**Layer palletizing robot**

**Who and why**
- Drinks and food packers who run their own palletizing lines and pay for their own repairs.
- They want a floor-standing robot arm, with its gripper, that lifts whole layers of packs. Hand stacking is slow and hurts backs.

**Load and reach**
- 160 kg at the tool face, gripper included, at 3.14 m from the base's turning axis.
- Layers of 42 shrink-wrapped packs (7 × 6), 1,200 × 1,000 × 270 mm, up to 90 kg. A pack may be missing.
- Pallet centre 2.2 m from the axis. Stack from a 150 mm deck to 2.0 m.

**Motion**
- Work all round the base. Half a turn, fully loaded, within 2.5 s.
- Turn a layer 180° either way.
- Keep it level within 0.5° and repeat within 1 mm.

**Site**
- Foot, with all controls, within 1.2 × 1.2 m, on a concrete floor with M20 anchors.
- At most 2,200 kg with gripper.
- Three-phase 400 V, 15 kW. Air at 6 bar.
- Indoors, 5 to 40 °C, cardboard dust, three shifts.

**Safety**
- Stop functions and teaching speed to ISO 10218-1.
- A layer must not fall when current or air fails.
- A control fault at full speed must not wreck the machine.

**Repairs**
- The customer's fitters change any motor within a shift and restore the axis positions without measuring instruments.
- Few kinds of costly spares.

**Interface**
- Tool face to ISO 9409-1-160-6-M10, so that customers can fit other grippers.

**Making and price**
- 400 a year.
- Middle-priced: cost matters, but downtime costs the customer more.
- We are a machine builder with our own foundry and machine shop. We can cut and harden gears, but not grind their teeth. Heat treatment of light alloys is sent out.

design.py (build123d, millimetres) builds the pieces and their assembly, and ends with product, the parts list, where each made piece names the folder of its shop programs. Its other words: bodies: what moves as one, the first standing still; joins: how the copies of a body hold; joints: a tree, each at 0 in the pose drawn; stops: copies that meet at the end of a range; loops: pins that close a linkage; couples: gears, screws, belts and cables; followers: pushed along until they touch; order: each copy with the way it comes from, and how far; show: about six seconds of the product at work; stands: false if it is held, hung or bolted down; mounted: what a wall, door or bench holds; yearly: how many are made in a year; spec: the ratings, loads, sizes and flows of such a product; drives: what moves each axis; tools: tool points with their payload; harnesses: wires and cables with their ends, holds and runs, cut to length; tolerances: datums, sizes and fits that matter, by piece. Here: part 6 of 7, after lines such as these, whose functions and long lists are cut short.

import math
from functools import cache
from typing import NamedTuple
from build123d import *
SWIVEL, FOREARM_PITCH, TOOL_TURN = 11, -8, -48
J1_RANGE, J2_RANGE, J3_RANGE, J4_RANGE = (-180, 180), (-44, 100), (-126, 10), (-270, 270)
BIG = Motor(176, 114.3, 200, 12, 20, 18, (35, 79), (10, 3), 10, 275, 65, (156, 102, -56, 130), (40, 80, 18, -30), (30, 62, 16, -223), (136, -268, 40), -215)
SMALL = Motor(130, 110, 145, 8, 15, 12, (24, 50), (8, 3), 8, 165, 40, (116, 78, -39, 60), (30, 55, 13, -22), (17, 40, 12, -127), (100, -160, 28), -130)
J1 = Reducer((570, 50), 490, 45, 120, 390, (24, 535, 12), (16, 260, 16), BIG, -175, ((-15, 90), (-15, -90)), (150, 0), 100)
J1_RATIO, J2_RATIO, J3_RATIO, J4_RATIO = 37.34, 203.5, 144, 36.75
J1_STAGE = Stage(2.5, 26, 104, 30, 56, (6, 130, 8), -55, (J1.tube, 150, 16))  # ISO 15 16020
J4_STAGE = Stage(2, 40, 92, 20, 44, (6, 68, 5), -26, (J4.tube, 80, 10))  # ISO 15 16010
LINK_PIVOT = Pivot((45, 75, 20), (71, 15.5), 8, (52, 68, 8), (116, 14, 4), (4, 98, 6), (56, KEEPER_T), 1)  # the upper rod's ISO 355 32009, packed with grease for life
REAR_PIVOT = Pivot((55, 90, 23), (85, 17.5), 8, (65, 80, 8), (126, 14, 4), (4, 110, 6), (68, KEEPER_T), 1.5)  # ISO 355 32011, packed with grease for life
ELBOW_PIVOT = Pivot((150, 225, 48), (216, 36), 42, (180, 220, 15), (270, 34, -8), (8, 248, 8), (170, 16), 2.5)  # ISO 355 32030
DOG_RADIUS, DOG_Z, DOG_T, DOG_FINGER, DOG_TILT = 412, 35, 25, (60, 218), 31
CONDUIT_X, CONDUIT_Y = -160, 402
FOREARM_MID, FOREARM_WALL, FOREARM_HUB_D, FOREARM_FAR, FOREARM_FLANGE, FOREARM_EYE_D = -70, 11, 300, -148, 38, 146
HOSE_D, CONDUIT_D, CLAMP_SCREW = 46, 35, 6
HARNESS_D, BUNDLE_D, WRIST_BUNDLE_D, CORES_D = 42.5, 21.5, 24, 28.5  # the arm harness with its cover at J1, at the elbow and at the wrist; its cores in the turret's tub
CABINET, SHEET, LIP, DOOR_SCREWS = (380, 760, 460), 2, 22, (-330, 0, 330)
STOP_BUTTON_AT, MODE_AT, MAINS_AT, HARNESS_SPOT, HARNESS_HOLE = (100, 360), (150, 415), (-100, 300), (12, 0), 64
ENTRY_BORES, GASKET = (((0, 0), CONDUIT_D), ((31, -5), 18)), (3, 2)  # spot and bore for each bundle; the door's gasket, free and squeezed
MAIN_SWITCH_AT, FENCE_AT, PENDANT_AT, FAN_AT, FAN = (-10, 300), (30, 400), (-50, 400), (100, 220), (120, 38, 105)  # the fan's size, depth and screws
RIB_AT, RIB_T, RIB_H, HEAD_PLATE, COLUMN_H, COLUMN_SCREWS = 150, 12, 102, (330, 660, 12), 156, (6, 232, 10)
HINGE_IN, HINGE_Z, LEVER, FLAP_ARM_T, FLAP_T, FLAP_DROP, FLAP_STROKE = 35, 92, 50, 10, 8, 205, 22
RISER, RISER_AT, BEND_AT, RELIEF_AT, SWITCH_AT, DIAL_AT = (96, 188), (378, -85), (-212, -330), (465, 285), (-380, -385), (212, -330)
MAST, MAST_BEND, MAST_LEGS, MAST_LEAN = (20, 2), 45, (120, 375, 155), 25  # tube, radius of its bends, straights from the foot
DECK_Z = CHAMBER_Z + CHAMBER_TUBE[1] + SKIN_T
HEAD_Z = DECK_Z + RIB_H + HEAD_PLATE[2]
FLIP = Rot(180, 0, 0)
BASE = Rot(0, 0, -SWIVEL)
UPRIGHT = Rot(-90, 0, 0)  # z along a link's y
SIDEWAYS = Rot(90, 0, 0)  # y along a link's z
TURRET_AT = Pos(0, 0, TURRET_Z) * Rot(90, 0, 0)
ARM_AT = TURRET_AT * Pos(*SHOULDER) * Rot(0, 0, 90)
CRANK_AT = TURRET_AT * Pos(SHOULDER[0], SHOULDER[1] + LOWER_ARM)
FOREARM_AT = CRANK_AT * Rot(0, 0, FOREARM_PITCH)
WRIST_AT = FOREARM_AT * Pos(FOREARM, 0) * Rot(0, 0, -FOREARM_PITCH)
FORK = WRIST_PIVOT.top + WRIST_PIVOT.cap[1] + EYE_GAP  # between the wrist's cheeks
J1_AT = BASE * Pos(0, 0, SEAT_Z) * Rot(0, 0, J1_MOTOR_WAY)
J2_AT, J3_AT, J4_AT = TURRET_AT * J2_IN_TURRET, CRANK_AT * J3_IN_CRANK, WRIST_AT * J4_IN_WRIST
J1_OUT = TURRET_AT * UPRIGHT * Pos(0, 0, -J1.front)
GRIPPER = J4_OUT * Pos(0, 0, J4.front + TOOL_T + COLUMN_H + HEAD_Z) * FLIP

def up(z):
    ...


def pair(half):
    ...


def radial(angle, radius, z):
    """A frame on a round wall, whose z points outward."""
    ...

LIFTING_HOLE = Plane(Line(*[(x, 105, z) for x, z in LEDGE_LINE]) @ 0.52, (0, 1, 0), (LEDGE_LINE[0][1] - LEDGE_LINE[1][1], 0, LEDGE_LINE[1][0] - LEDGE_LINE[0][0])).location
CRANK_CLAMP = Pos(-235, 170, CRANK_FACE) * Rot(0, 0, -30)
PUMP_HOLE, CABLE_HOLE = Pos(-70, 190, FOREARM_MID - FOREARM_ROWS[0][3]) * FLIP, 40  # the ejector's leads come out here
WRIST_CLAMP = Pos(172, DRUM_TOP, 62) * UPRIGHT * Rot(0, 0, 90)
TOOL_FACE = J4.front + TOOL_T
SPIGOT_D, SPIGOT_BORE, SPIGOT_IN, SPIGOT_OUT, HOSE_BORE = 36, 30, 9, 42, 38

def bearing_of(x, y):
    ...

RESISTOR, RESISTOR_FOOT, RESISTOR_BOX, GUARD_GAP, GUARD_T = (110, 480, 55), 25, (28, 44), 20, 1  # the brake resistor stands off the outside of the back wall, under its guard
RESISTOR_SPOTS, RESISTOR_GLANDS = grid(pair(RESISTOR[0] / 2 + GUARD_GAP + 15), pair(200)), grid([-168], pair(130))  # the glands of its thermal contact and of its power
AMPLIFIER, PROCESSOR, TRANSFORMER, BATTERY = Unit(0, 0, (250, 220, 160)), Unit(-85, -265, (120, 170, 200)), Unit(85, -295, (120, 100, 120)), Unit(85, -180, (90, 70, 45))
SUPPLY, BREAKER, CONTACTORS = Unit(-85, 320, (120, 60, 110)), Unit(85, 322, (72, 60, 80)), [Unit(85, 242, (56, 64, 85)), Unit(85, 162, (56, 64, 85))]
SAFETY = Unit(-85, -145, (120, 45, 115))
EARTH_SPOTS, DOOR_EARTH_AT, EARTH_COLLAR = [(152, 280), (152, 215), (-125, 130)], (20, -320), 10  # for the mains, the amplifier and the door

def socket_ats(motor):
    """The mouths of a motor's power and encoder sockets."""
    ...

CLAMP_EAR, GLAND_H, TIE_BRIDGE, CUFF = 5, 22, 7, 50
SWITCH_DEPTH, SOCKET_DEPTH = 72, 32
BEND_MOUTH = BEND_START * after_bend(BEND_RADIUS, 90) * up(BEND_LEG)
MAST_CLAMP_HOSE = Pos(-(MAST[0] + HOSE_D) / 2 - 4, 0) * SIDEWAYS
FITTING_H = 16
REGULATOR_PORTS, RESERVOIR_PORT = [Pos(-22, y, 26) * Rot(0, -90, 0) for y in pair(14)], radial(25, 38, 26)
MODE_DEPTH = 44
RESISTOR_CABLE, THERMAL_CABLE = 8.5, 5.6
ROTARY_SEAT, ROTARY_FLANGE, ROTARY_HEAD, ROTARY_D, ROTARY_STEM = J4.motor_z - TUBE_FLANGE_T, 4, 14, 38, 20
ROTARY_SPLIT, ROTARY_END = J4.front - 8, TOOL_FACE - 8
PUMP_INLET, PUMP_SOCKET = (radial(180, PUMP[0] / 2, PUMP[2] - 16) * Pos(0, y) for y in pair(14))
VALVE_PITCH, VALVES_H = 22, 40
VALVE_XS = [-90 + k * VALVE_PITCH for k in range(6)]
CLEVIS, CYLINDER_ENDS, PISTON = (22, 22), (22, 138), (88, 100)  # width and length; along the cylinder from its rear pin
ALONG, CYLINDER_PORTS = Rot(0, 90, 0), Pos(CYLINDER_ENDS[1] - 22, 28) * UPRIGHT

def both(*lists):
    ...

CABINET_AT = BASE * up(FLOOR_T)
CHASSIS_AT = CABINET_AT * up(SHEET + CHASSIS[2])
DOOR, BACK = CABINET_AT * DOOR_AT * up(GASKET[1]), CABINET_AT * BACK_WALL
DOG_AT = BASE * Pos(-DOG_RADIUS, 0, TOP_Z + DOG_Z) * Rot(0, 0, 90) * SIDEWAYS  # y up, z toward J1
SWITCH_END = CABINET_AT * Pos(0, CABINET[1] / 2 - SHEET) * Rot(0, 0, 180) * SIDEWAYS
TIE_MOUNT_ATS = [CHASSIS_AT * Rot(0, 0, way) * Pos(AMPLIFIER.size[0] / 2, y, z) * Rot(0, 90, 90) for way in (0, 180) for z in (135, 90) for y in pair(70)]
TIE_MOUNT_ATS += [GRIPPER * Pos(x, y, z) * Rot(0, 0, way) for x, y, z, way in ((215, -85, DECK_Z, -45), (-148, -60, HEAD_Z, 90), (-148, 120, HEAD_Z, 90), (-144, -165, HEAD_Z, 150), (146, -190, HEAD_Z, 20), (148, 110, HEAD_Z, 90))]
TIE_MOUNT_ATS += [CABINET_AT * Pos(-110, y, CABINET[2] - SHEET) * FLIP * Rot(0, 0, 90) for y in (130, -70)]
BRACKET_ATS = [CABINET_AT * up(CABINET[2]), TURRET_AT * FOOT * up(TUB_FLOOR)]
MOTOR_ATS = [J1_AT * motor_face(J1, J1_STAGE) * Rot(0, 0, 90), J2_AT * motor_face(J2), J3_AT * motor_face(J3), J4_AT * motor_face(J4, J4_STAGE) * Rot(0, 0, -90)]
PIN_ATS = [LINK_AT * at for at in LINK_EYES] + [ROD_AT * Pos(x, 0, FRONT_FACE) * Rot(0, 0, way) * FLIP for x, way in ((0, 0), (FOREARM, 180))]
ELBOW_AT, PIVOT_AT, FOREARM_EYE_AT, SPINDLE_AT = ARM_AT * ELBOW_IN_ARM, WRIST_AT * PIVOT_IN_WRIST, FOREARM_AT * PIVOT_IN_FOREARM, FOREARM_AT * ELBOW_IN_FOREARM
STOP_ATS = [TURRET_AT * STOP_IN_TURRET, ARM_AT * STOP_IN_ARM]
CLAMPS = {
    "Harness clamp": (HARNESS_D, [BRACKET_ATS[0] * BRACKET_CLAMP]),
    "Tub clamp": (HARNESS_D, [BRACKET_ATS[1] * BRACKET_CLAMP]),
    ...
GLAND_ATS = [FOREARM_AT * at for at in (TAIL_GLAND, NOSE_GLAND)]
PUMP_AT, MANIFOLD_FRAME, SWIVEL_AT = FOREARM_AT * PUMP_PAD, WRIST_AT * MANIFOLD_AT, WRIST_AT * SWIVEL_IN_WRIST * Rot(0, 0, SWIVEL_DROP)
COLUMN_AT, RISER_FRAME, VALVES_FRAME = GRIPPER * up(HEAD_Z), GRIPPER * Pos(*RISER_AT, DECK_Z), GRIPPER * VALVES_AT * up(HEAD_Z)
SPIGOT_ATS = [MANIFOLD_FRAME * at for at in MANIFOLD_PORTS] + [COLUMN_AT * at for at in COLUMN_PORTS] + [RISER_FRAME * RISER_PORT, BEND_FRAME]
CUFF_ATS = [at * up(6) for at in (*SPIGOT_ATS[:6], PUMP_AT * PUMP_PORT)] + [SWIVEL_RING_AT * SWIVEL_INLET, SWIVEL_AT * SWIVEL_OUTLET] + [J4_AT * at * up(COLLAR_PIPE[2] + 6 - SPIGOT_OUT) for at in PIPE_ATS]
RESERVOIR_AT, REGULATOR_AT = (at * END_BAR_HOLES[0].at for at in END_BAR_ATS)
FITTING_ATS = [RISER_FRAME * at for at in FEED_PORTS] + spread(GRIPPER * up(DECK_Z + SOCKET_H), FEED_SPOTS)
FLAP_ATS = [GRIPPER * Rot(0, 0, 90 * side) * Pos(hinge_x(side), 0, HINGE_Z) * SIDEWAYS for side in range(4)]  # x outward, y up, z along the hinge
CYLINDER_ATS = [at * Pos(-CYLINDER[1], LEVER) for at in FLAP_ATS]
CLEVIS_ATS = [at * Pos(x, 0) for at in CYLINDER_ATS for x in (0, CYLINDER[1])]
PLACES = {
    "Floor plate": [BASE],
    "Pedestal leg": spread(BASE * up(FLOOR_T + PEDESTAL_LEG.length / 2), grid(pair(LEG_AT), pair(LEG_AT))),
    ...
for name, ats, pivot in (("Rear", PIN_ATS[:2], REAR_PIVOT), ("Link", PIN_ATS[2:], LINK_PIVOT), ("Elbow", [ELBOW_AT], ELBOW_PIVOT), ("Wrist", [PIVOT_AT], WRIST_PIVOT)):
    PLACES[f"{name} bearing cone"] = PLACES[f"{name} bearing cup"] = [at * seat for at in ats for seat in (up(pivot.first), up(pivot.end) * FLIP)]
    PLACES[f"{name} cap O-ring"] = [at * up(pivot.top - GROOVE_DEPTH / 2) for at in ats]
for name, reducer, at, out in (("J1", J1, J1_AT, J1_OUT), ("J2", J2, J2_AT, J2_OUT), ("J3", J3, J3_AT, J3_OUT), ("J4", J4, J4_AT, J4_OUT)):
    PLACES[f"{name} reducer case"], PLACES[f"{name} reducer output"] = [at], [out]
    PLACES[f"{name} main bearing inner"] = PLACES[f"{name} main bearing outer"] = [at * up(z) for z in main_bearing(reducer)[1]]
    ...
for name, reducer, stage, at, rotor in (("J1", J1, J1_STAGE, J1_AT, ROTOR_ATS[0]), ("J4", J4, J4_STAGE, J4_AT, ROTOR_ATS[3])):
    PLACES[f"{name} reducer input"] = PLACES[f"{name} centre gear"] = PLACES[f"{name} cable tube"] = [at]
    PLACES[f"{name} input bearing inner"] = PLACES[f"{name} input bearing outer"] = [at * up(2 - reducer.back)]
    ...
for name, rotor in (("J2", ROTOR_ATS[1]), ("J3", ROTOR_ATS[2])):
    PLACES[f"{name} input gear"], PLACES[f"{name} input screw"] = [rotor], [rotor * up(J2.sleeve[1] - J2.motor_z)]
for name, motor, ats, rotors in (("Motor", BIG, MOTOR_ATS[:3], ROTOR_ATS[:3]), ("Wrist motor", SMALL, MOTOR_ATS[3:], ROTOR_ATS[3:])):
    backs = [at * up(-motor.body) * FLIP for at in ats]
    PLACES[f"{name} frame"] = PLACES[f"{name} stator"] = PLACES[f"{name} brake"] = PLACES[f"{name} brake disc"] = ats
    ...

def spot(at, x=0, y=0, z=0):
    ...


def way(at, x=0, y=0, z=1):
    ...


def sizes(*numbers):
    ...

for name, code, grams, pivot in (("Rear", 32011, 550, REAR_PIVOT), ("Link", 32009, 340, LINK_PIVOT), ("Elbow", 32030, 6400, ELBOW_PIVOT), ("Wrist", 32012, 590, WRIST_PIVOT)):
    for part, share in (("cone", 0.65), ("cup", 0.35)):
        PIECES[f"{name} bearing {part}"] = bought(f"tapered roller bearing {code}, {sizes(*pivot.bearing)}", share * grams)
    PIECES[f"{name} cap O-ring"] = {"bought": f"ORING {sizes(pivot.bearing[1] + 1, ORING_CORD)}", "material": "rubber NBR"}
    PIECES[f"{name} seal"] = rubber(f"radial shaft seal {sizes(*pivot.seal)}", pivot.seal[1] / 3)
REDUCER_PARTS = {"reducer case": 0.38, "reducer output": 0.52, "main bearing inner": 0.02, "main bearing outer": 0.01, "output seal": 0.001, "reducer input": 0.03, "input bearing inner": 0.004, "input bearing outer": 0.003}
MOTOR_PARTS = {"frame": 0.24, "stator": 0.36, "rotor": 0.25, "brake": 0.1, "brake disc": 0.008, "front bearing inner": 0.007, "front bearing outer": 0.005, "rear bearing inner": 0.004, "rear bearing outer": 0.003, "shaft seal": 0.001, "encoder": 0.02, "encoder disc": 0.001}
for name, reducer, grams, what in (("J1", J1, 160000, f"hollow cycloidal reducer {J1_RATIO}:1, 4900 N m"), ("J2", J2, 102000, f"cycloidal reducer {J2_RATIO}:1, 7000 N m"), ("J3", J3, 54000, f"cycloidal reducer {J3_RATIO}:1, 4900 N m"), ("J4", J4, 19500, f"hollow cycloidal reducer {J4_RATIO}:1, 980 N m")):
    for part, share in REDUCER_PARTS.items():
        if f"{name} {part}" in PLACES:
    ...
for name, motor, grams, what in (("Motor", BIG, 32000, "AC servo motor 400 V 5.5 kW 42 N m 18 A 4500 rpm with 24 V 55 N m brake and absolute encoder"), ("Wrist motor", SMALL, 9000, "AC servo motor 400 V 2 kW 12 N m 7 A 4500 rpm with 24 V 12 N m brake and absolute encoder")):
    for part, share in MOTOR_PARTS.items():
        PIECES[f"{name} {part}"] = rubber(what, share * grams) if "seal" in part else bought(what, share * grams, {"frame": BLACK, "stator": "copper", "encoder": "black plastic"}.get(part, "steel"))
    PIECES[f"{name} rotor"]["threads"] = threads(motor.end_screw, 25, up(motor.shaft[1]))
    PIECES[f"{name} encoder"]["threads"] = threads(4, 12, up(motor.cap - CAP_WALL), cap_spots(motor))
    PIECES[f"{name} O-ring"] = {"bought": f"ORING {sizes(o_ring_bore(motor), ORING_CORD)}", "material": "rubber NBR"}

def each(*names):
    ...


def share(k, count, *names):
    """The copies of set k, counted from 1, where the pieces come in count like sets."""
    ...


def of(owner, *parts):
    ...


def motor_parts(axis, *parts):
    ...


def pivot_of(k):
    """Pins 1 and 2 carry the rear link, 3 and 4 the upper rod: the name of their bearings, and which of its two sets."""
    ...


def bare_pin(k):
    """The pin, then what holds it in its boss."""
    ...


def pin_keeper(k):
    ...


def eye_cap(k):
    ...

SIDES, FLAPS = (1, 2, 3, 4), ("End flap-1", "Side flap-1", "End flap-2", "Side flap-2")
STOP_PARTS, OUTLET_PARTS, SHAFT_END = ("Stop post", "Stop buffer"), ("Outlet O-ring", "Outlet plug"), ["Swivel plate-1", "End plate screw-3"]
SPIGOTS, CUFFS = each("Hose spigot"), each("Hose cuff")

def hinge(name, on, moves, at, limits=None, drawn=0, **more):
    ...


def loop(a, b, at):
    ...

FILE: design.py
# J2 and J3 limit each other, and the controller must keep gripper and layer clear of arm, turret and pedestal; each range is given on its own
# Behind the controller's limits J1 has crush tubes, and J2, J3 and the elbow have buffered stops; J4 has the controller's alone.
JOINTS = [
    hinge("J1", "base", "turret", J1_AT, J1_RANGE, SWIVEL),
    hinge("J2", "turret", "lower arm", J2_AT, J2_RANGE, after={"J3": -8.5}),
    hinge("elbow", "lower arm", "forearm", ELBOW_AT * up(ELBOW_PIVOT.middle)),
    hinge("J3", "forearm", "bell crank", J3_AT, J3_RANGE, FOREARM_PITCH, after={"J2": 68}),
    hinge("rear link pivot", "turret", "rear link", PIN_ATS[0] * up(REAR_PIVOT.middle)),
    hinge("upper rod pivot", "bell crank", "upper rod", PIN_ATS[2] * up(LINK_PIVOT.middle)),
    hinge("wrist pivot", "forearm", "wrist", PIVOT_AT * up(FORK / 2)),
    hinge("J4", "wrist", "gripper", J4_AT * FLIP, J4_RANGE, TOOL_TURN),
    *[hinge(f"J{k + 1} rotor", on, f"J{k + 1} rotor", at) for k, (on, at) in enumerate(zip(("base", "turret", "bell crank", "wrist"), MOTOR_ATS))],
    hinge("J1 centre gear", "base", "J1 centre gear", J1_AT),
    hinge("J4 centre gear", "wrist", "J4 centre gear", J4_AT),
    hinge("stop dog", "base", "stop dog", DOG_AT, pair(DOG_TILT), -DOG_TILT),
    *[hinge(f"flap {k}", "gripper", f"flap {k}", at) for k, at in zip(SIDES, FLAP_ATS)],
    *[hinge(f"cylinder {k}", "gripper", f"cylinder {k}", at) for k, at in zip(SIDES, CYLINDER_ATS)],
    *[{"name": f"clamp {k}", "type": "slide", "on": f"cylinder {k}", "moves": f"piston {k}", "at": spot(at, PISTON[1]), "axis": way(at * ALONG), "range": [-FLAP_STROKE, 0]} for k, at in zip(SIDES, CYLINDER_ATS)],
]
STOPS = [{"joint": "stop dog", "at": at, "between": ["Stop dog-1", tube]} for at, tube in zip((2 * DOG_TILT, 0), each("Crush tube"))]
FOLLOWERS = [{"joint": "stop dog", "between": ["Stop dog-1", "Turret-1"], "pushed": True}]
LOOPS = [
    loop("rear link", "bell crank", PIN_ATS[1] * up(REAR_PIVOT.middle)),
    loop("upper rod", "wrist", PIN_ATS[3] * up(LINK_PIVOT.middle)),
    *[loop(f"piston {k}", f"flap {k}", at) for k, at in zip(SIDES, CLEVIS_ATS[1::2])],
]
# The cranks, discs and pins inside the bought reducers are left out
COUPLES = [
    {"follows": "J1 centre gear", "drive": "J1", "ratio": -J1_RATIO, "between": ["J1 reducer input-1", "J1 reducer output-1"], "unit": True},
    {"follows": "J1 rotor", "drive": "J1 centre gear", "ratio": -J1_STAGE.wheel / J1_STAGE.pinion, "between": ["J1 pinion-1", "J1 centre gear-1"]},
    {"follows": "J2 rotor", "drive": "J2", "ratio": J2_RATIO, "between": ["J2 input gear-1", "J2 reducer output-1"], "unit": True},
    {"follows": "J3 rotor", "drive": "J3", "ratio": -J3_RATIO, "between": ["J3 input gear-1", "J3 reducer output-1"], "unit": True},
    {"follows": "J4 centre gear", "drive": "J4", "ratio": J4_RATIO, "between": ["J4 reducer input-1", "J4 reducer output-1"], "unit": True},
    {"follows": "J4 rotor", "drive": "J4 centre gear", "ratio": -J4_STAGE.wheel / J4_STAGE.pinion, "between": ["J4 pinion-1", "J4 centre gear-1"]},
]
DRIVES = [
    *[{"joint": f"J{axis}", "by": motor_parts(axis, "stator", "rotor"), "rated": rated, "peak": peak, "speed": speed, "brake": True} for axis, rated, peak, speed in ((1, 4900, 12250, 130), (2, 7000, 17500, 130), (3, 4800, 12250, 135), (4, 800, 2400, 300))],
    *[{"joint": f"clamp {k}", "by": [f"Cylinder barrel-{k}", f"Cylinder rod-{k}"], "rated": 410, "peak": 480, "speed": 100} for k in SIDES],
]


# ================================================================ order of assembly
def put(things, at=None, travel=100):
    """The things come in against the z of at."""
    return {"put": things, **({"from": way(at), "travel": travel} if at is not None else {})}


def by_way(things, at, *moves):
    """The moves lead from the things' place outward."""
    return {"put": things, "path": [spot(Rot(*at.orientation), *move) for move in moves]}


def round_about(things, lift, at, travel):
    """The things come in sideways and are then let down."""
    return by_way(things, Location(), (0, 0, lift), [v * travel for v in way(at)])


def in_turn(things, at, travel=100):
    return [put([thing], at, travel) for thing in things]


def group(name, steps, at, travel):
    return [{"group": name, "steps": steps}, put([f"@{name}"], at, travel)]


def fit_reducer(axis, at):
    name = f"J{axis}"
    steps = [put(each(*of(name, *REDUCER_PARTS))), put(each(f"{name} case O-ring"), at * FLIP)]
    hollow = f"{name} cable tube" in PLACES
    if hollow:
        steps += [put(each(f"{name} {part}"), at * FLIP) for part in ("centre gear", "gear screw")]
        steps.append(put(each(*of(f"{name} gear bearing", "inner", "outer")), at * FLIP))
    fitted = group(f"{name} reducer", steps, at, 320) + [put(each(f"{name} case screw"), at, 150)]
    if not hollow:
        return fitted
    tube = [[f"{name} tube O-ring"], [f"{name} cable tube"], *[of("Rotary joint", "stator", "rotor")] * (axis == 4), [f"{name} tube screw"]]
    return [*[put(each(*names), at * FLIP, 320) for names in tube], *fitted, put([f"{name} tube seal-1", each("Outlet O-ring")[axis // 4]], at)]


def fit_motor(axis):
    at, name = MOTOR_ATS[axis - 1], f"J{axis}"
    steps = [put(motor_parts(axis, *MOTOR_PARTS)), *[put(motor_parts(axis, part), at * FLIP) for part in ("cap", "cap screw")]]
    steps += in_turn(motor_parts(axis, "O-ring") + each(*of(name, "pinion", "pinion washer", "pinion screw", "input gear", "input screw")), at)
    return [put(share(axis, 4, "Grease nipple", "Drain plug"), at * FLIP), *group(f"{name} motor", steps, at * FLIP, 200), put(motor_parts(axis, "screw"), at * FLIP, 50)]


def fit_pin(k):
    at, (first, *rest) = PIN_ATS[k - 1], bare_pin(k)
    return [put([first], at), *in_turn(rest, at * FLIP, 40)] if k > 2 else [put([first], at * FLIP, 180), put(rest, at * FLIP, 40)]


def fill_eye(name, k, at, travel=160):
    """On the press: the inner cone, both cups with their spacer, and from the other side the seal."""
    parts = [[f"{name} bearing cone-{2 * k - 1}", f"{name} bearing cup-{2 * k - 1}"], [f"{name} outer spacer-{k}"], [f"{name} bearing cup-{2 * k}"]]
    return [*[put(things, at, travel) for things in parts], put([f"{name} seal-{k}"], at * FLIP, 30)]


def outer_cone(name, k, at, travel=160):
    return in_turn([f"{name} inner spacer-{k}", f"{name} bearing cone-{2 * k}", f"{name} cap O-ring-{k}"], at, travel)


def close_eye(k):
    at, (lid, *lid_screws) = PIN_ATS[k - 1], eye_cap(k)
    return [*outer_cone(*pivot_of(k), at, 50), *in_turn(pin_keeper(k) + [lid], at, 50), put(lid_screws, at, 40)]


def screw_on(name, screw, *numbers, travel=40):
    """Copies of a piece, each followed by its screws."""
    count = len(PLACES[name])
    return [put(things, PLACES[name][k - 1], travel) for k in numbers or range(1, count + 1) for things in ([f"{name}-{k}"], share(k, count, screw))]


def push_in(name, *numbers, travel=30):
    """Each copy comes in against its own z."""
    return [put([f"{name}-{k}"], PLACES[name][k - 1], travel) for k in numbers or range(1, len(PLACES[name]) + 1)]


def fit_clamp(name, *numbers):
    return screw_on(name, f"{name} screw", *numbers)


def fit_flap(k):
    at = FLAP_ATS[k - 1]
    in_lug, *in_arms = share(k, 4, "Clevis bush", "Hinge bush")
    steps = [by_way([in_lug], at, (0, 0, -30), (100, 0, 0), (0, 200, 0)), by_way(share(k, 4, "Cylinder barrel", "Cylinder rod"), at, (0, -6, 0), (250, 0, 0))]
    steps += group(f"flap {k}", [put([FLAPS[k - 1]]), put(share(k, 4, "Flap arm"), at * ALONG * FLIP), *[by_way([copy], at, (0, 0, -30), (0, 200, 0)) for copy in in_arms]], at * ALONG, 100)
    steps += [put([f"Hinge screw-{n}"], PLACES["Hinge screw"][n - 1], 30) for n in (2 * k - 1, 2 * k)]
    return steps + [*[by_way([copy], at, (0, 0, -50), (100, 0, 0), (0, 200, 0)) for copy in share(k, 4, "Clevis pin")], put(share(k, 4, "E clip"), at * UPRIGHT, 20)]


ABOVE, BELOW = Location(), FLIP
CHASSIS_STEPS = [
    put(each("Chassis plate")),
    *[put(each(*names), ABOVE, 220) for names in (("Board post", "Earth terminal"), ["Stop board"], ["Board screw"], ("Servo amplifier", "Processor unit", "Safety controller", "Transformer", "Battery box", "Power supply", "Main breaker", "Contactor"), ["Unit screw"])],
    put(each("Tie mount")[:8], ABOVE),
]
CABINET_STEPS = [
    put(each("Cabinet shell")),
    *[put([nut], at, 20) for nut, at in zip(each("Clinch nut"), PLACES["Clinch nut"])],
    put(each("Cabinet switch end"), SWITCH_END),
    *[put(each(name), SWITCH_END * FLIP) for name in ("Cabinet vent end", "Air duct", "Duct roof")],
    put(each("Cabinet grommet"), ABOVE, 20),
    *screw_on("Harness bracket", "Bracket screw", 1),
    *fit_clamp("Harness clamp", 1),
    put(each("Brake resistor"), BACK),
    *screw_on("Resistor guard", "Resistor screw", travel=110),
    put(each("Thermal contact gland", "Resistor gland"), BACK),
    put(each("Resistor gland nut"), BACK * FLIP),
    put(each("Stop button", "Main switch", "Fence socket", "Pendant socket", "Mode switch", "Mains gland", "Fan filter"), SWITCH_END),
    put(each("Panel nut", "Mains gland nut"), SWITCH_END * FLIP),
    put(each("Main switch block", "Cabinet fan"), SWITCH_END * FLIP),
    put(each("Fan screw"), SWITCH_END),
    put(each("Tie mount")[14:], BELOW),
    {"group": "chassis", "steps": CHASSIS_STEPS},
    round_about(["@chassis"], LIP + 4, DOOR, CABINET[0]),
]
GRIPPER_STEPS = [
    put(each("Suction plate")),
    *[put(each(*names), ABOVE, 150) for names in (("Chamber side", "Chamber spacer"), ["Chamber end"], ["Chamber deck"], ["Cross rib"], ["Long rib"], ("Chamber socket", "Bend socket", "Vacuum riser", "Cylinder lug", "Long cylinder lug"), ("Head plate", "End bar"))],
    put(each("Suction pad"), BELOW),
    *[put([copy], at, 40) for things in (SPIGOTS[5:], each("Non-return valve")) for copy, at in zip(things, SPIGOT_ATS[5:])],
    *push_in("Hose cuff", 6, travel=45),
    *push_in("Tube fitting"),
    *[put(each(*names), ABOVE) for names in (("Lead seal", "Standpipe", "Vacuum switch", "Vacuum gauge", "Air reservoir", "Pressure regulator"), ("Release valve", "End bar screw"))],
    *screw_on("Valve terminal", "Valve screw"),
    put(each("Tie mount")[8:14], ABOVE),
    *both(*map(fit_flap, SIDES)),
]

WRIST_STEPS = [
    put(each("Wrist body")),
    *fit_pin(4),
    *fit_reducer(4, J4_AT),
    *fit_clamp("Wrist clamp"),
    *fit_motor(4),
    *screw_on("Tool flange", "J4 output screw"),
    put(each("Tool dowel", "Rotary joint bush"), BELOW),
    put(["Outlet plug-2"], PLACES["Outlet plug"][1], 20),
    *group("collar", [put(each("Vacuum collar")), *push_in("Collar seal", travel=70), *push_in("Collar pipe")], BELOW, 100),
    *push_in("Collar screw"),
    *group("manifold", [put(each("Vacuum manifold")), *push_in("Core plug"), *push_in("Hose spigot", 1, 2, 3)], MANIFOLD_FRAME, 60),
    put(each("Manifold screw"), MANIFOLD_FRAME),
]
FOREARM_STEPS = [
    put(each("Forearm")),
    *group("J3 reducer", [put(each(*of("J3", *REDUCER_PARTS))), put(each("J3 case O-ring"), J3_AT * FLIP)], J3_AT * FLIP, 100),
    *[put(each(name), J3_AT, 200) for name in ("J3 output washer", "J3 output screw")],
    *screw_on("Elbow spindle", "Spindle screw", travel=60),
    *fill_eye("Wrist", 1, PIVOT_AT),
    *outer_cone("Wrist", 1, PIVOT_AT),
    *group("wrist cap", [put(each("Wrist cap")), put(["Wrist seal-2"], PIVOT_AT * FLIP)], PIVOT_AT, 40),
    put(each("Wrist cap screw"), PIVOT_AT, 40),
    put(["Pivot nipple-2"], PLACES["Pivot nipple"][1]),
    *push_in("Pivot plug", 2),
    *screw_on("Tail cover", "Tail cover screw"),
    *screw_on("Vacuum ejector", "Ejector screw"),
    *fit_clamp("Hose clamp", 1, 2),
    *[put(things, at, 40) for k, (name, at) in enumerate(zip(("Flange gland", "Nose gland"), GLAND_ATS)) for things in (each(name), share(k + 1, 2, "Gland screw"))],
]
ROD_STEPS = [
    put(each("Rod tube")),
    *[put([copy], at * ALONG * FLIP, 150) for name in ("Rod sleeve", "Rod eye") for copy, at in zip(each(name), PIN_ATS[2:])],
    *fill_eye("Link", 1, PIN_ATS[2]),
    *fill_eye("Link", 2, PIN_ATS[3]),
]
ORDER = [
    put(each("Floor plate")),
    *[put(each(name), ABOVE, 150) for name in ("Pedestal leg", "Long rail", "Short rail", "Deck plate", "Top plate", "Dog cheek", "Tapped dog cheek", "Dog anvil", "Block dowel", "Mastering block", "Block screw")],
    *[put([copy], at, 30) for name in ("Crush tube", "Crush tube screw") for copy, at in zip(each(name), PLACES[name])],
    put(each("Stop dog"), ABOVE, 150),
    put(each("Dog screw"), DOG_AT * FLIP),
    *group("J1 drive", [put(each("J1 seat")), *fit_reducer(1, J1_AT), *fit_motor(1)], ABOVE, 600),
    put(each("Seat screw"), ABOVE, 150),
    *group("controller", CABINET_STEPS, SWITCH_END, 900),  # it is drawn out again to change the J1 motor
    round_about(each("Chassis screw"), 300, DOOR, CABINET[0] + 300),
    *group("turret", [put(each("Turret")), *fit_pin(1)], ABOVE, 100),
    put(each("J1 output screw") + ["Outlet plug-1"], ABOVE, 80),
    *screw_on("Harness bracket", "Bracket screw", 2),
    *fit_clamp("Tub clamp", 1),
    put(["Stop post-1"], STOP_ATS[0], 260),  # it goes in chilled
    *fit_reducer(2, J2_AT),
    put(["Stop buffer-1"], STOP_ATS[0], 260),  # it overhangs the reducer's flange and screws
    *fit_motor(2),
    *group("lower arm", [put(each("Lower arm")), *in_turn(share(2, 2, *STOP_PARTS), STOP_ATS[1], 260), *fill_eye("Elbow", 1, ELBOW_AT)], J2_AT, 400),
    put(each("J2 output screw"), J2_AT, 200),
    *screw_on("Arm lid", "Arm lid screw"),
    put(each("Lifting plug"), ARM_AT * LIFTING_HOLE, 30),
    *group("forearm", FOREARM_STEPS, ELBOW_AT * FLIP, 300),
    *outer_cone("Elbow", 1, ELBOW_AT),
    *screw_on("Elbow keeper", "Elbow keeper screw"),
    *screw_on("Elbow cap", "Elbow cap screw"),
    put(["Pivot nipple-1"], ELBOW_AT),
    *push_in("Pivot plug", 1),
    *group("bell crank", [put(each("Bell crank")), *fit_pin(2), *fit_pin(3), *[put(each(name), J3_AT) for name in ("J3 stop post", "J3 stop buffer")]], J3_AT * FLIP, 200),
    *[put(each(name), J3_AT * FLIP, 150) for name in ("J3 case washer", "J3 case screw")],
    *fit_motor(3),
    *group("rear link", [put(each("Rear link")), *fill_eye("Rear", 1, PIN_ATS[0]), *fill_eye("Rear", 2, PIN_ATS[1])], PIN_ATS[0], 100),
    *close_eye(1),
    *close_eye(2),
    *group("wrist", WRIST_STEPS, WRIST_AT * ALONG, 300),
    *[put(each(name), PIVOT_AT * FLIP, 300) for name in ("Wrist shaft", "Wrist shaft screw")],
    *in_turn(each("Wrist bush") + SHAFT_END, PIVOT_AT),
    *group("upper rod", ROD_STEPS, PIN_ATS[2], 70),
    *close_eye(3),
    *close_eye(4),
    put(each("Hose swivel stem", "Hose swivel ring"), PIVOT_AT, 60),
    put(each("Swivel screw"), PIVOT_AT, 130),
    *screw_on("Swivel stay", "Stay screw"),
    put(["Hose clamp-3"], CUFF_ATS[7], 90),
    put(share(3, 3, "Hose clamp screw"), PLACES["Hose clamp"][2], 40),
    put(each("Hose mast"), ABOVE, 80),
    *push_in("Mast screw"),
    *push_in("Mast clamp", travel=MAST_LEGS[2]),
    *group("column", [put(each("Gripper column")), put(each("Lead tube"), BELOW, 200), *push_in("Hose spigot", 4, 5)], BELOW, 120),
    put(each("Tool screw"), BELOW, 180),
    *group("gripper", GRIPPER_STEPS, BELOW, 100),
    *[round_about([copy], 35, GRIPPER * Rot(0, 0, 30 + 60 * k) * ALONG, 110) for k, copy in enumerate(each("Column screw"))],
    *screw_on("Clamp bar", "Clamp bar screw"),
    *fit_clamp("Link clamp"),
    *fit_clamp("Conduit clamp", 2),
    *fit_clamp("Bundle clamp"),
    *push_in("Hose cuff", 1, 2, 3, 5, *range(7, 12), travel=45),
    by_way([CUFFS[3]], GRIPPER * Rot(0, 0, bearing_of(*RISER_AT)), (45, 0, 0), (0, 800, 0)),  # it faces the riser
    *push_in("Hose bend", travel=45),
    *screw_on("Turret cover", "Cover screw"),
    put(each("Cover grommet"), TURRET_AT),
    *fit_clamp("Conduit clamp", 1),
    *screw_on("Tub lid", "Tub lid screw"),
    put(each("Gauge plug"), CRANK_AT, 30),  # once the axes are zeroed
    {"group": "door", "steps": [put(each("Cabinet door")), put(each("Door earth stud", "Door gasket"), DOOR * FLIP), put(each("Door handle"), DOOR), put(each("Handle screw"), DOOR * FLIP)]},
    by_way(["@door"], CABINET_AT, (-25, 0, 0), (0, 900, 0)),
    put(each("Door screw"), DOOR, 30),
    put(each("Layer"), BELOW, 300),
]


# ================================================================ wiring and hoses
# 3 x 400 V, 22 A: mains cable, main switch, breaker, both contactors, amplifier; from there the brake resistor and each motor's power wires with their earth.
#   Outside the housings these lie in closed conduit, at the elbow in a closed sheath, and for J1 in a sheathed and screened cable; every signal cable beside them is screened, and earthed by its plug's shell.
# 230 V, 1.5 A: from the fused transformer, ahead of the contactors, to the power supply.
# 24 V, 9.6 of 12.5 A: from the power supply to the fan, the processor, the amplifier's control and the stop board (fuse 6.3 A), which feeds the safety controller.
# Safety controller: reads both channels of the stop buttons on cabinet, pendant and fence, of the gate, of the pendant's enabling switch and of the mode switch.
#   In teach mode the enabling switch stands for the gate, at 250 mm/s. A stop is latched until the reset button outside the gate is pressed and the processor gives SERVO_ON.
#   STOPPING makes the drives brake; RUN_A and RUN_B go off 0.8 s later (stop category 1), and come on again only if FEEDBACK shows both relays and both contactors open.
#   It also reads the brake resistor's thermal contact. When that opens, or its cable breaks, both contactors drop and stay out, so a chopper that has failed short loses its supply.
# Stop board: two force-guided relays drop the contactors and the brakes' supply; its four switches release the brakes, by way of the amplifier's motor sockets.
# Encoders: 5 V and data from the amplifier, 6 V from the battery box, in each motor's encoder cable.
# Ejector, valve terminal and vacuum sensor: on the processor's inputs and outputs, the last two through the rotary joint in J4. Without current the ejector draws,
#   the flaps clamp and the release valves are shut. Without air the non-return valves keep the clamps, but the vacuum only as long as the pad's leak allows, while the processor, told by AIR_OK, sets the layer down.
# Air, 6 bar: two hoses from the plant, to the ejector and by the rotary joint and the regulator to the valve terminal and its reservoir.
# Vacuum: from the chamber by riser and bend to the gripper's column, the collar, the manifold, the swivel on the wrist pivot and the ejector.
def end(on, by, at, **more):
    """A plug or terminal that comes out along the z of at."""
    return {"on": on, "by": by, "at": spot(at), "out": way(at), "row": way(at, 1, 0, 0), **more}


def unit_end(on, unit, by, x, y, **more):
    return end(on, by, CHASSIS_AT * Pos(unit.x + x, unit.y + y, unit.size[2]), **more)


def board_end(ref):
    return {"board": "Stop board-1", "ref": ref}


def open_end(at):
    return {"by": "open", "at": spot(at), "out": way(at)}


def breakout(at, point, along):
    return {"at": spot(at, *point), "along": way(at, *along)}


def held(name, k=1):
    return {"by": f"{name}-{k}", **breakout(PLACES[name][k - 1], (0, 0, CLAMPS[name][0] / 2 + 5), (1, 0, 0))}


def entry(k):
    return {"by": "Cabinet grommet-1", **breakout(BRACKET_ATS[0], (*ENTRY_BORES[k][0], -4), (0, 0, 1))}


def mounts(d, *numbers):
    return [{"tie": f"Tie mount-{k}", **breakout(TIE_MOUNT_ATS[k - 1], (0, 0, TIE_BRIDGE + d / 2), (1, 0, 0))} for k in numbers]


def led(at, *points):
    return [spot(at, *point) for point in points]


def cable(kind, d, a, b, cores=(), **more):
    """Its cores, each (net, colour, amps), run from pin to like pin."""
    return {"kind": kind, "d": d, "from": a, "to": b, **({"cores": [[net, str(k + 1), str(k + 1), *rest] for k, (net, *rest) in enumerate(cores)]} if cores else {}), **more}


def sensor_cable(kind, d, a, b, signal, second=None):
    """Pins and colours to IEC 60947-5-2."""
    cores = zip(("+24V_IO", second, "GND", signal), "1234", ("brown", "white", "blue", "black"))
    return {**cable(kind, d, a, b), "cores": [[net, pin, pin, colour, 0.1] for net, pin, colour in cores if net]}


def wires(size, cores, a="a", b="b", first=(1, 1), kind=""):
    """From pin to pin, counted from the first at each end."""
    return [[net, f"{a}.{first[0] + k}", f"{b}.{first[1] + k}", f"{size:g} mm2 {colour} {kind}".strip(), amps] for k, (net, colour, amps) in enumerate(cores)]


def sleeved(*via):
    return {"via": list(via), "cover": "braid"}


def sheathed(*via):
    """A closed PUR hose, where the bundle bends more tightly than corrugated conduit bears."""
    return {"via": list(via), "cover": "sleeve"}


def in_conduit(bore, *via):
    return {"via": list(via), "cover": f"conduit {bore}"}


def lead(name, a, b, lengths, holds=(), after="Tie mount-1", laid=None, **content):
    """A harness without branches, from a through its holds to b."""
    stops = [f"hold {k + 1}" for k in range(len(holds))] + ["b"]
    run = ["a", *both(*[[*(free if isinstance(free, list) else [free]), stop] for free, stop in zip(lengths, stops)])]
    return {"name": name, "after": after, "ends": {"a": a, "b": b}, "holds": dict(zip(stops, holds)), "runs": [{"via": run, **laid} if laid else run], **content}


COLOURS = ("white", "brown", "green", "yellow", "grey", "pink", "blue", "red", "black", "violet")


def signals(*nets, amps=0.1):
    return [(net, colour, amps) for net, colour in zip(nets, COLOURS)]


def phases(prefix, amps, names=("L1", "L2", "L3")):
    return [(prefix + name, colour, amps) for name, colour in zip(names, ("brown", "black", "grey"))]


def contacts(*names):
    """The test pulse and the input of each channel."""
    return [f"{name}_{wire}" for name in names for wire in ("TEST_A", "A", "TEST_B", "B")]


def direct(plus, amps):
    return [(plus, "red", amps), ("GND", "blue", amps)]


EARTH, LAST_CLAMP = ("PE", "green-yellow", 0), "Conduit clamp screw-2"
MAINS_FRAME, BUTTON_BACK = SWITCH_END * Pos(*MAINS_AT), SWITCH_END * Pos(*STOP_BUTTON_AT, SHEET - 50) * FLIP
POWER_UNITS = [("Main breaker-1", BREAKER, 18), ("Contactor-1", CONTACTORS[0], 22), ("Contactor-2", CONTACTORS[1], 22)]
POWER_INS = [unit_end(copy, unit, "ferrule", 0, y, pitch=16) for copy, unit, y in POWER_UNITS] + [unit_end("Servo amplifier-1", AMPLIFIER, "ferrule", 85, 92, pitch=16)]
POWER_OUTS = [unit_end(copy, unit, "ferrule", 0, -y, pitch=16) for copy, unit, y in POWER_UNITS]
SWITCH_IN, SWITCH_OUT = (end("Main switch block-1", "ferrule", PLACES["Main switch"][0] * Pos(0, y, -SWITCH_DEPTH) * FLIP, pitch=16) for y in (18, -18))


def earth(copy, angle):
    """A ring lug on an earth stud; its wire leaves at this angle from the stud's x."""
    name, k = copy.split("-")
    at = PLACES[name][int(k) - 1] * up(EARTH_COLLAR)
    return end(copy, "ring M6", at * Rot(0, 0, angle) * ALONG, row=way(at))


def socket_end(name, x=0):
    return end(f"{name}-1", "mould", PLACES[name][0] * Pos(x, 0, -SOCKET_DEPTH) * FLIP)


def safety_end(poles, x, y, **more):
    return unit_end("Safety controller-1", SAFETY, f"pluggable 3.81 {poles}", x, y, **more)


def resistor_lead(name, k, gland, to, lengths, content):
    x, y = RESISTOR_GLANDS[k]
    box = end("Brake resistor-1", "mould", BACK * Pos(-RESISTOR[0] / 2 - RESISTOR_BOX[0], y, RESISTOR_FOOT + 40) * Rot(0, -90, 0))
    return lead(name, box, to, lengths, [{"by": gland, **breakout(BACK, (x, y, 6), (0, 0, -1))}], "@chassis", cables=[content])


CONTROLLER_WIRING = [
    {"name": "Mains cable", "after": "@chassis",
     "ends": {"supply": open_end(MAINS_FRAME * up(220) * FLIP), "strip": {"by": "strip", **breakout(MAINS_FRAME, (0, 0, -24), (0, 0, -1))}, "switch": SWITCH_IN, "earth": earth("Earth terminal-1", 90)},
     "holds": {"gland": {"by": "Mains gland-1", **breakout(MAINS_FRAME, (0, 0, 10), (0, 0, -1))}},
     "runs": [["supply", 212, "gland", 34, "strip"], ["strip", 150, "switch"], ["strip", 345, "earth"]],
     "cables": [cable("4x6 rubber cable", 16.5, "supply", "strip", phases("", 22) + [EARTH])],
     "wires": [[net, f"strip.{k + 1}", f"switch.{k + 1}", f"6 mm2 {colour} 600 V", amps] for k, (net, colour, amps) in enumerate(phases("", 22))] + [["PE", "strip.4", "earth.1", "6 mm2 green-yellow 600 V"]]},
    lead("Breaker feed", SWITCH_OUT, POWER_INS[0], [245], after="@chassis", wires=wires(6, phases("0", 22))),
    *[lead(f"Power link {k + 1}", POWER_OUTS[k], POWER_INS[k + 1], [free], wires=wires(6, phases(f"{k + 1}", 22))) for k, free in enumerate((66, 60, 130))],
    lead("Amplifier earth", earth("Earth terminal-2", -90), unit_end("Servo amplifier-1", AMPLIFIER, "ferrule", 117, 92), [240], wires=wires(6, [EARTH])),
    lead("Door earth", earth("Earth terminal-3", 215), earth("Door earth stud-1", 90), [[560, *led(CABINET_AT, (-158, 70, 40), (-160, -150, 50), (-165, -215, 200))]], after="Chassis screw-1", wires=wires(6, [EARTH], kind="flex")),  # long enough for the door to slide clear
    resistor_lead("Resistor cable", 1, "Resistor gland-1", unit_end("Servo amplifier-1", AMPLIFIER, "ferrule", 100, 62, pitch=10), [115, 295], cable("3x2.5 silicone cable 1000 V", RESISTOR_CABLE, "a", "b", phases("", 10, ("DC+", "CHOPPER")) + [EARTH])),
    resistor_lead("Thermal contact cable", 0, "Thermal contact gland-1", safety_end(2, 30, 11, fitted_in_place=True), [115, 420], cable("2x0.75 silicone cable", THERMAL_CABLE, "a", "b", signals("RESISTOR_TEST", "RESISTOR_COOL"))),
    lead("Fan lead", unit_end("Power supply-1", SUPPLY, "ferrule", 0, -15, pitch=6), end("Cabinet fan-1", "spade 4.8", SWITCH_END * Pos(*FAN_AT) * Pos(-50, 50, -FAN[1]) * FLIP, pitch=8), [165], after="@chassis", wires=wires(1.5, direct("+24V_IN", 0.75))),
    lead("Amplifier supply", unit_end("Power supply-1", SUPPLY, "ferrule", -25, 12, pitch=6), unit_end("Servo amplifier-1", AMPLIFIER, "pluggable 5.08 2", -108, 98), [260], wires=wires(1.5, direct("+24V_IN", 1.5))),
    lead("Transformer feed", unit_end("Main breaker-1", BREAKER, "ferrule", 22, 0, pitch=12), unit_end("Transformer-1", TRANSFORMER, "ferrule", 30, 30, pitch=12), [295, 142, 225], mounts(8, 2, 1), wires=wires(4, phases("1", 1)[:2])),
    lead("Supply feed", unit_end("Transformer-1", TRANSFORMER, "ferrule", -25, 30, pitch=10), unit_end("Power supply-1", SUPPLY, "ferrule", 40, -15, pitch=8), [250, 142, 355], mounts(7, 3, 4), wires=wires(1.5, [("L", "brown", 1.5), ("N", "blue", 1.5), EARTH])),
    lead("Board supply", unit_end("Power supply-1", SUPPLY, "ferrule", -45, -15, pitch=6), board_end("J1"), [140], wires=wires(1.5, direct("+24V_IN", 5))),
    lead("Processor supply", unit_end("Power supply-1", SUPPLY, "ferrule", -25, -15, pitch=6), unit_end("Processor unit-1", PROCESSOR, "pluggable 5.08 2", -45, 70), [275, 142, 180], mounts(6, 5, 6), wires=wires(1.5, direct("+24V_IN", 2.5))),
    {"name": "Processor link", "after": "Tie mount-1",
     "ends": {"brakes": board_end("J4"), "relays": board_end("J2"), "processor": unit_end("Processor unit-1", PROCESSOR, "pluggable 3.81 9", -12, 70), "safety": safety_end(9, -30, 11)},
     "holds": dict(zip(("hold 1", "hold 2"), mounts(8.5, 7, 8))),
     "runs": [{"via": run, "cover": "ties"} for run in (["brakes", 225, "hold 1"], ["relays", 210, "hold 1"], ["hold 1", 142, "hold 2"], ["hold 2", 245, "processor"], ["hold 2", 135, "safety"])],
     "wires": wires(0.5, signals("READY", *[f"RELEASE{k}" for k in SIDES], "GND"), "brakes", "processor") + wires(0.5, signals("SERVO_ON", "STOPPING", "TEACHING"), "processor", "safety", (7, 7))
     + wires(0.75, signals("+24V", "RUN_A", "GND", "RUN_B", "TEST", "FEEDBACK", amps=0.4), "relays", "safety")},
    lead("Brake link", board_end("J5"), unit_end("Servo amplifier-1", AMPLIFIER, "pluggable 5.08 8", -70, 98), [190], wires=wires(1, signals(*both(*[("+24V_BRAKE", f"BRAKE{k}") for k in SIDES]), amps=1.1))),
    lead("Servo bus", unit_end("Processor unit-1", PROCESSOR, "RJ45", 20, 70), unit_end("Servo amplifier-1", AMPLIFIER, "RJ45", -85, -80), [185], cables=[cable("Cat6", 5.5, "a", "b")]),
    lead("Battery lead", unit_end("Battery box-1", BATTERY, "lead", 0, 0, pitch=4), unit_end("Servo amplifier-1", AMPLIFIER, "JST XH 2", 85, -100), [180], wires=wires(0.25, direct("+6V", 0.01))),
    {"name": "Stop loop", "after": "@chassis",
     "ends": {"button": end("Stop button-1", "ferrule", BUTTON_BACK, pitch=4), "mode": end("Mode switch-1", "ferrule", PLACES["Mode switch"][0] * up(-MODE_DEPTH) * FLIP, pitch=4),
              "fence": socket_end("Fence socket"), "pendant": socket_end("Pendant socket", 4), "pendant data": socket_end("Pendant socket", -4),
              "panel in": safety_end(7, -42, -11), "fence in": safety_end(10, -2, -11), "pendant in": safety_end(8, 40, -11), "data in": unit_end("Processor unit-1", PROCESSOR, "RJ45", -25, 30)},
     "holds": dict(zip(("hold 1", "hold 2"), mounts(14, 15, 16))),
     "runs": [sleeved("button", 225, "hold 1"), sleeved("mode", 215, "hold 1"), ["fence", 245, "hold 1"], ["pendant", 290, "hold 1"], ["pendant data", 295, "hold 1"], {"via": ["hold 1", 202, "hold 2"], "cover": "ties"},
              sleeved("hold 2", 360, "panel in"), ["hold 2", 360, "fence in"], ["hold 2", 365, "pendant in"], ["hold 2", 315, "data in"]],
     "wires": wires(0.5, signals(*contacts("STOP")), "button", "panel in") + wires(0.5, signals("MODE_TEST", "AUTOMATIC", "TEACH"), "mode", "panel in", (1, 5)),
     "cables": [cable("10x0.25 cable", 6.8, "fence", "fence in", signals(*contacts("OUTSIDE_STOP", "GATE"), "RESET_TEST", "RESET")),
                cable("8x0.25 cable", 6.3, "pendant", "pendant in", signals(*contacts("PENDANT_STOP", "ENABLE"))), cable("Cat6", 5.5, "pendant data", "data in")]},
    {"name": "Coil leads", "after": "Tie mount-1",  # each contactor's mirror contact, then its coil
     "ends": {"board": board_end("J3"), **{f"coil {k}": unit_end(f"Contactor-{k}", CONTACTORS[k - 1], "ferrule", -10, 0, pitch=8) for k in (1, 2)}},
     "holds": {"fork": breakout(CHASSIS_AT, (-10, 195, 110), (1, 0, 0))},
     "runs": [["board", 160, "fork"], ["fork", 110, "coil 1"], ["fork", 100, "coil 2"]],
     "wires": wires(0.75, signals("CHECK2", "CHECK3") + direct("KM1", 0.2), "board", "coil 1") + wires(0.75, direct("KM2", 0.2), "board", "coil 2", (5, 3)) + wires(0.75, signals("CHECK3", "FEEDBACK"), "board", "coil 2", (7, 1))},
]


def motor_ends(axis):
    """Power and encoder plugs at the amplifier and at the motor."""
    x, frame = {1: 75, 2: 30, 3: -5, 4: -40}[axis], motor_parts(axis, "frame")[0]
    return {name: plug for kind, by, y, at in zip(("power", "encoder"), ("M23 6", "M12 8"), pair(20), socket_ats(BIG if axis < 4 else SMALL)) for name, plug in (
        (f"{kind} out {axis}", unit_end("Servo amplifier-1", AMPLIFIER, by, x, y, keyed="coded insert and axis label")),
        (f"{kind} {axis}", end(frame, by, MOTOR_ATS[axis - 1] * at, fitted_in_place=axis == 4)))}


def motor_cores(axis):
    """For the motor's rated current, and for its brake."""
    return phases(f"J{axis}_", 18 if axis < 4 else 7, "UVW") + [EARTH], [("+24V_BRAKE", "red", 1.1), (f"BRAKE{axis}", "white", 1.1)]


def motor_wires(axis):
    """Fine-stranded single cores, which bear the twist of J1."""
    (power, brake), ends = motor_cores(axis), (f"power out {axis}", f"power {axis}")
    return wires(4 if axis < 4 else 1.5, power, *ends, kind="flex 600 V") + wires(0.75, brake, *ends, (5, 5), "flex 600 V")


def motor_cable(axis):
    power, brake = motor_cores(axis)
    return cable("4x4 screened servo cable 1000 V with brake pair", 13, f"power out {axis}", f"power {axis}", power + [(net, f"{colour} 0.75 mm2", amps) for net, colour, amps in brake])


def encoder_cable(axis):
    return cable("6x0.25 screened robot cable", 6.1, f"encoder out {axis}", f"encoder {axis}", signals(*[f"J{axis}_{net}" for net in ("5V", "0V", "DATA+", "DATA-", "BAT+", "BAT-")]))


J1_HARNESS = {
    "name": "J1 motor cables", "after": "Chassis screw-1", "ends": motor_ends(1), "cables": [motor_cable(1), encoder_cable(1)],
    "holds": {"low": breakout(CABINET_AT, (50, 0, 370), (-0.3, 0, 1)), "entry": entry(1), "high": breakout(BASE, (-5, -145, 830), (0.8, -0.6, 0))},
    "runs": [["power out 1", 145, "low"], ["encoder out 1", 175, "low"], ["low", 90, "entry", 435, *led(BRACKET_ATS[0], (35, -38, 85), (-25, -80, 180), (-55, -108, 260)), "high"], ["high", 145, "power 1"], ["high", 145, "encoder 1"]],
}
ROTARY_TOP, ROTARY_BOTTOM = J4_AT * up(ROTARY_SEAT - ROTARY_HEAD) * FLIP * Rot(0, 0, 110), GRIPPER * up(HEAD_Z + COLUMN_H + TOOL_FACE - ROTARY_END) * FLIP
AIR_INLET = BRACKET_ATS[0] * Pos(0, 480, 20) * SIDEWAYS
GRIPPER_SIGNALS = signals("+24V_IO", "GND", *[f"CLAMP{k}" for k in SIDES], "BLOW_OFF", "VACUUM_OK", amps=0.3)
J2_WAY = led(TURRET_AT, (60, 235, 220), (130, 320, 255), (200, 380, 260))
ARM_HARNESS = {
    "name": "Arm harness", "after": LAST_CLAMP,
    "ends": {
        **motor_ends(2), **motor_ends(3), **motor_ends(4),
        "gripper out": unit_end("Processor unit-1", PROCESSOR, "M12 8", 45, 30), "gripper": end("Rotary joint stator-1", "M12 8", ROTARY_TOP * Pos(13, 0)),
        "ejector out": unit_end("Processor unit-1", PROCESSOR, "M8 4", 45, 60), "ejector": end("Vacuum ejector-1", "M8 4", PUMP_AT * PUMP_SOCKET),
        "vacuum air in": open_end(AIR_INLET), "vacuum air": end("Vacuum ejector-1", "fitting", PUMP_AT * PUMP_INLET),
        "clamp air in": open_end(AIR_INLET * Pos(16, 0)), "clamp air": end("Rotary joint stator-1", "fitting", ROTARY_TOP * Pos(-13, 0)),
    },
    "holds": {
        "entry": entry(0), "base": held("Harness clamp"), "tub": held("Tub clamp"), "cover": held("Conduit clamp"), "link low": held("Link clamp"), "link high": held("Link clamp", 2),
        "crank": held("Conduit clamp", 2), "crank top": held("Bundle clamp"), "wrist": held("Wrist clamp"),
        **{name: {"by": gland, **breakout(at, (0, 0, GLAND_H / 2), (0, 0, 1))} for name, gland, at in zip(("tail", "nose"), each("Flange gland", "Nose gland"), GLAND_ATS)},
        "tube": breakout(J1_OUT, (0, 0, J1.front - 30), (0, 0, 1)),
        "cabinet fork": breakout(CABINET_AT, (0, 0, 420), (0, 0, 1)), "turret fork": breakout(TURRET_AT, (0, 215, 110), (0, 0, 1)), "crank fork": breakout(CRANK_AT * CRANK_CLAMP, (45, 0, CONDUIT_D / 2 + 5), (1, 0, 0)),
        "forearm fork": breakout(FOREARM_AT, (40, 130, FOREARM_MID + 12), (1, 0, 0)), "wrist fork": breakout(WRIST_AT * WRIST_CLAMP, (35, 0, WRIST_BUNDLE_D / 2 + 5), (1, 0, 0)),
    },
    "runs": [
        *both(*[[sleeved(f"power out {axis}", 195, "cabinet fork"), [f"encoder out {axis}", 220, "cabinet fork"]] for axis in (2, 3, 4)]),
        ["gripper out", 325, "cabinet fork"], ["ejector out", 305, "cabinet fork"],
        ["cabinet fork", 36, "entry"], in_conduit(29, "entry", 74, "base"), ["vacuum air in", 520, *led(BRACKET_ATS[0], (0, 50, 18), (0, 8, 40)), "base"], ["clamp air in", 520, *led(BRACKET_ATS[0], (12, 50, 18), (6, 8, 40)), "base"],
        # The conduit ends free inside the steel tube of J1, so that only the cores twist
        in_conduit(36, "base", 630, "tube"), sleeved("tube", 145, "tub"), sleeved("tub", 165, "turret fork"),
        in_conduit(14, "turret fork", 555, *J2_WAY, "power 2"), sleeved("turret fork", 555, *J2_WAY, "encoder 2"),
        in_conduit(29, "turret fork", 425, *led(TURRET_AT, (-50, 200, 200), (-140, 235, 230), (CONDUIT_X, 325, 293)), "cover", 745, "link low", 543, "link high", 745, "crank", 45, "crank fork"),
        in_conduit(14, "crank fork", 220, "power 3"), ["crank fork", 265, "encoder 3"],
        sheathed("crank fork", 260, *led(CRANK_AT, (-125, 130, 285), (-80, 170, 290), (-60, 210, 260)), "crank top", 640, *led(CRANK_AT, (-100, 305, 40), (-205, 345, -40), (-235, 215, -85)), "tail"), sleeved("tail", 182, "forearm fork"),
        in_conduit(19, "forearm fork", 1210, *led(FOREARM_AT, (330, 70, FOREARM_MID), (700, 25, FOREARM_MID), (1060, -10, FOREARM_MID - 10)), "nose", 515, *led(WRIST_AT, (0, 0, 200)), "wrist", 35, "wrist fork"),
        *[["forearm fork", free, *led(FOREARM_AT * PUMP_HOLE, (10, 10, -50), (0, 0, 0)), name] for name, free in (("ejector", 290), ("vacuum air", 320))],
        in_conduit(10, "wrist fork", 280, "power 4"), ["wrist fork", 335, "encoder 4"],
        ["wrist fork", 230, "gripper"], ["wrist fork", 170, "clamp air"],
    ],
    "wires": both(*map(motor_wires, (2, 3, 4))),
    "cables": [
        *map(encoder_cable, (2, 3, 4)),
        cable("8x0.25 screened robot cable", 6.8, "gripper out", "gripper", GRIPPER_SIGNALS),
        sensor_cable("4x0.25 screened robot cable", 5.3, "ejector out", "ejector", "VACUUM_OFF", "AIR_OK"),
        cable("black PU hose 10x8", 10, "vacuum air in", "vacuum air"), cable("black PU hose 6x4", 6, "clamp air in", "clamp air"),
    ],
}


def hose_end(copy, at):
    return end(copy, "fitting", at)


def cuff(k):
    return hose_end(CUFFS[k - 1], CUFF_ATS[k - 1] * up(CUFF))


def valve(k, side):
    """Its ports lie on the inner (1) or the outer (-1) flank, so that the hoses pass under the collar's pipes."""
    return end("Valve terminal-1", "fitting", VALVES_FRAME * Pos(VALVE_XS[k - 1], 0) * radial(90 * side, 32, VALVES_H / 2 + 2), pitch=16)


def terminal_end(by, angle, radius, y):
    return end("Valve terminal-1", by, VALVES_FRAME * Pos(0, y) * radial(angle, radius, 24))

def regulator(k):
    return end("Pressure regulator-1", "fitting", REGULATOR_AT * REGULATOR_PORTS[k])


def on_mast(k):
    return {"by": f"Mast clamp-{k}", **breakout(PLACES["Mast clamp"][k - 1] * MAST_CLAMP_HOSE, (0, 0, 0), (0, 0, 1))}


def on_rib(x):
    return {"tie": "Long rib-1", **breakout(GRIPPER, (x, -RIB_AT, DECK_Z + RIB_H + 6), (1, 0, 0))}


def suction_hose(a="a", b="b", colour="white"):
    return [cable(f"{colour} corrugated suction hose {sizes(HOSE_D, HOSE_BORE)}", HOSE_D, a, b)]


def over(free, *points):
    return [free, *led(GRIPPER, *points)]


# Both ends of every suction hose lie on one link: the swivel takes the wrist's pitch, and the collar takes J4.
AIR_HOSE, GRIPPER_DONE = [cable("white PU hose 6x4", 6, "a", "b")], "E clip-8"
VACUUM_LINES = [
    lead("Vacuum hose 1", cuff(7), cuff(8), [320, 162, 388], [held("Hose clamp", k) for k in (1, 2)], LAST_CLAMP, cables=suction_hose()),
    lead("Vacuum hose 2", cuff(9), cuff(3), [[1170, *led(WRIST_AT, (250, -80, -325), (450, -55, -330), (620, 90, -310), (745, 290, -285), (715, 460, -260))], 510], [on_mast(1)], LAST_CLAMP, cables=suction_hose()),
    {"name": "Vacuum hose 3", "after": LAST_CLAMP,
     "ends": {"a 1": cuff(2), "a 2": cuff(1), "b 1": cuff(11), "b 2": cuff(10)},
     "holds": {"mast 1": on_mast(2), "mast 2": on_mast(3), "high": breakout(WRIST_AT, (805, 320, -225), (0, -0.78, 0.62)), "low": breakout(WRIST_AT, (700, -10, 165), (-0.3, -0.62, 0.72))},
     "runs": [["a 1", 541, "mast 1", 385, *led(WRIST_AT, (725, 475, -315)), "high"], ["a 2", 582, "mast 2", 400, *led(WRIST_AT, (745, 460, -355)), "high"],
              {"via": ["high", 530, "low"], "cover": "ties"}, ["low", 440, *led(WRIST_AT, (570, -165, 320)), "b 1"], ["low", 380, *led(WRIST_AT, (640, -170, 250)), "b 2"]],
     "cables": suction_hose("a 1", "b 1") + suction_hose("a 2", "b 2")},
    lead("Vacuum hose 4", cuff(4), cuff(6), [128], after=LAST_CLAMP, cables=suction_hose(colour="black")),
    lead("Vacuum hose 5", cuff(5), hose_end("Hose bend-1", PLACES["Hose bend"][0] * BEND_MOUTH), [122], after=LAST_CLAMP, cables=suction_hose()),
    *[lead(f"Riser tube {k}", *[hose_end(f"Tube fitting-{n}", FITTING_ATS[n - 1] * up(FITTING_H)) for n in (k, k + 4)], [free], after=GRIPPER_DONE, cables=[cable("white PU hose 16x12", 16, "a", "b")]) for k, free in zip(SIDES, (181, 177, 181, 143))],
]
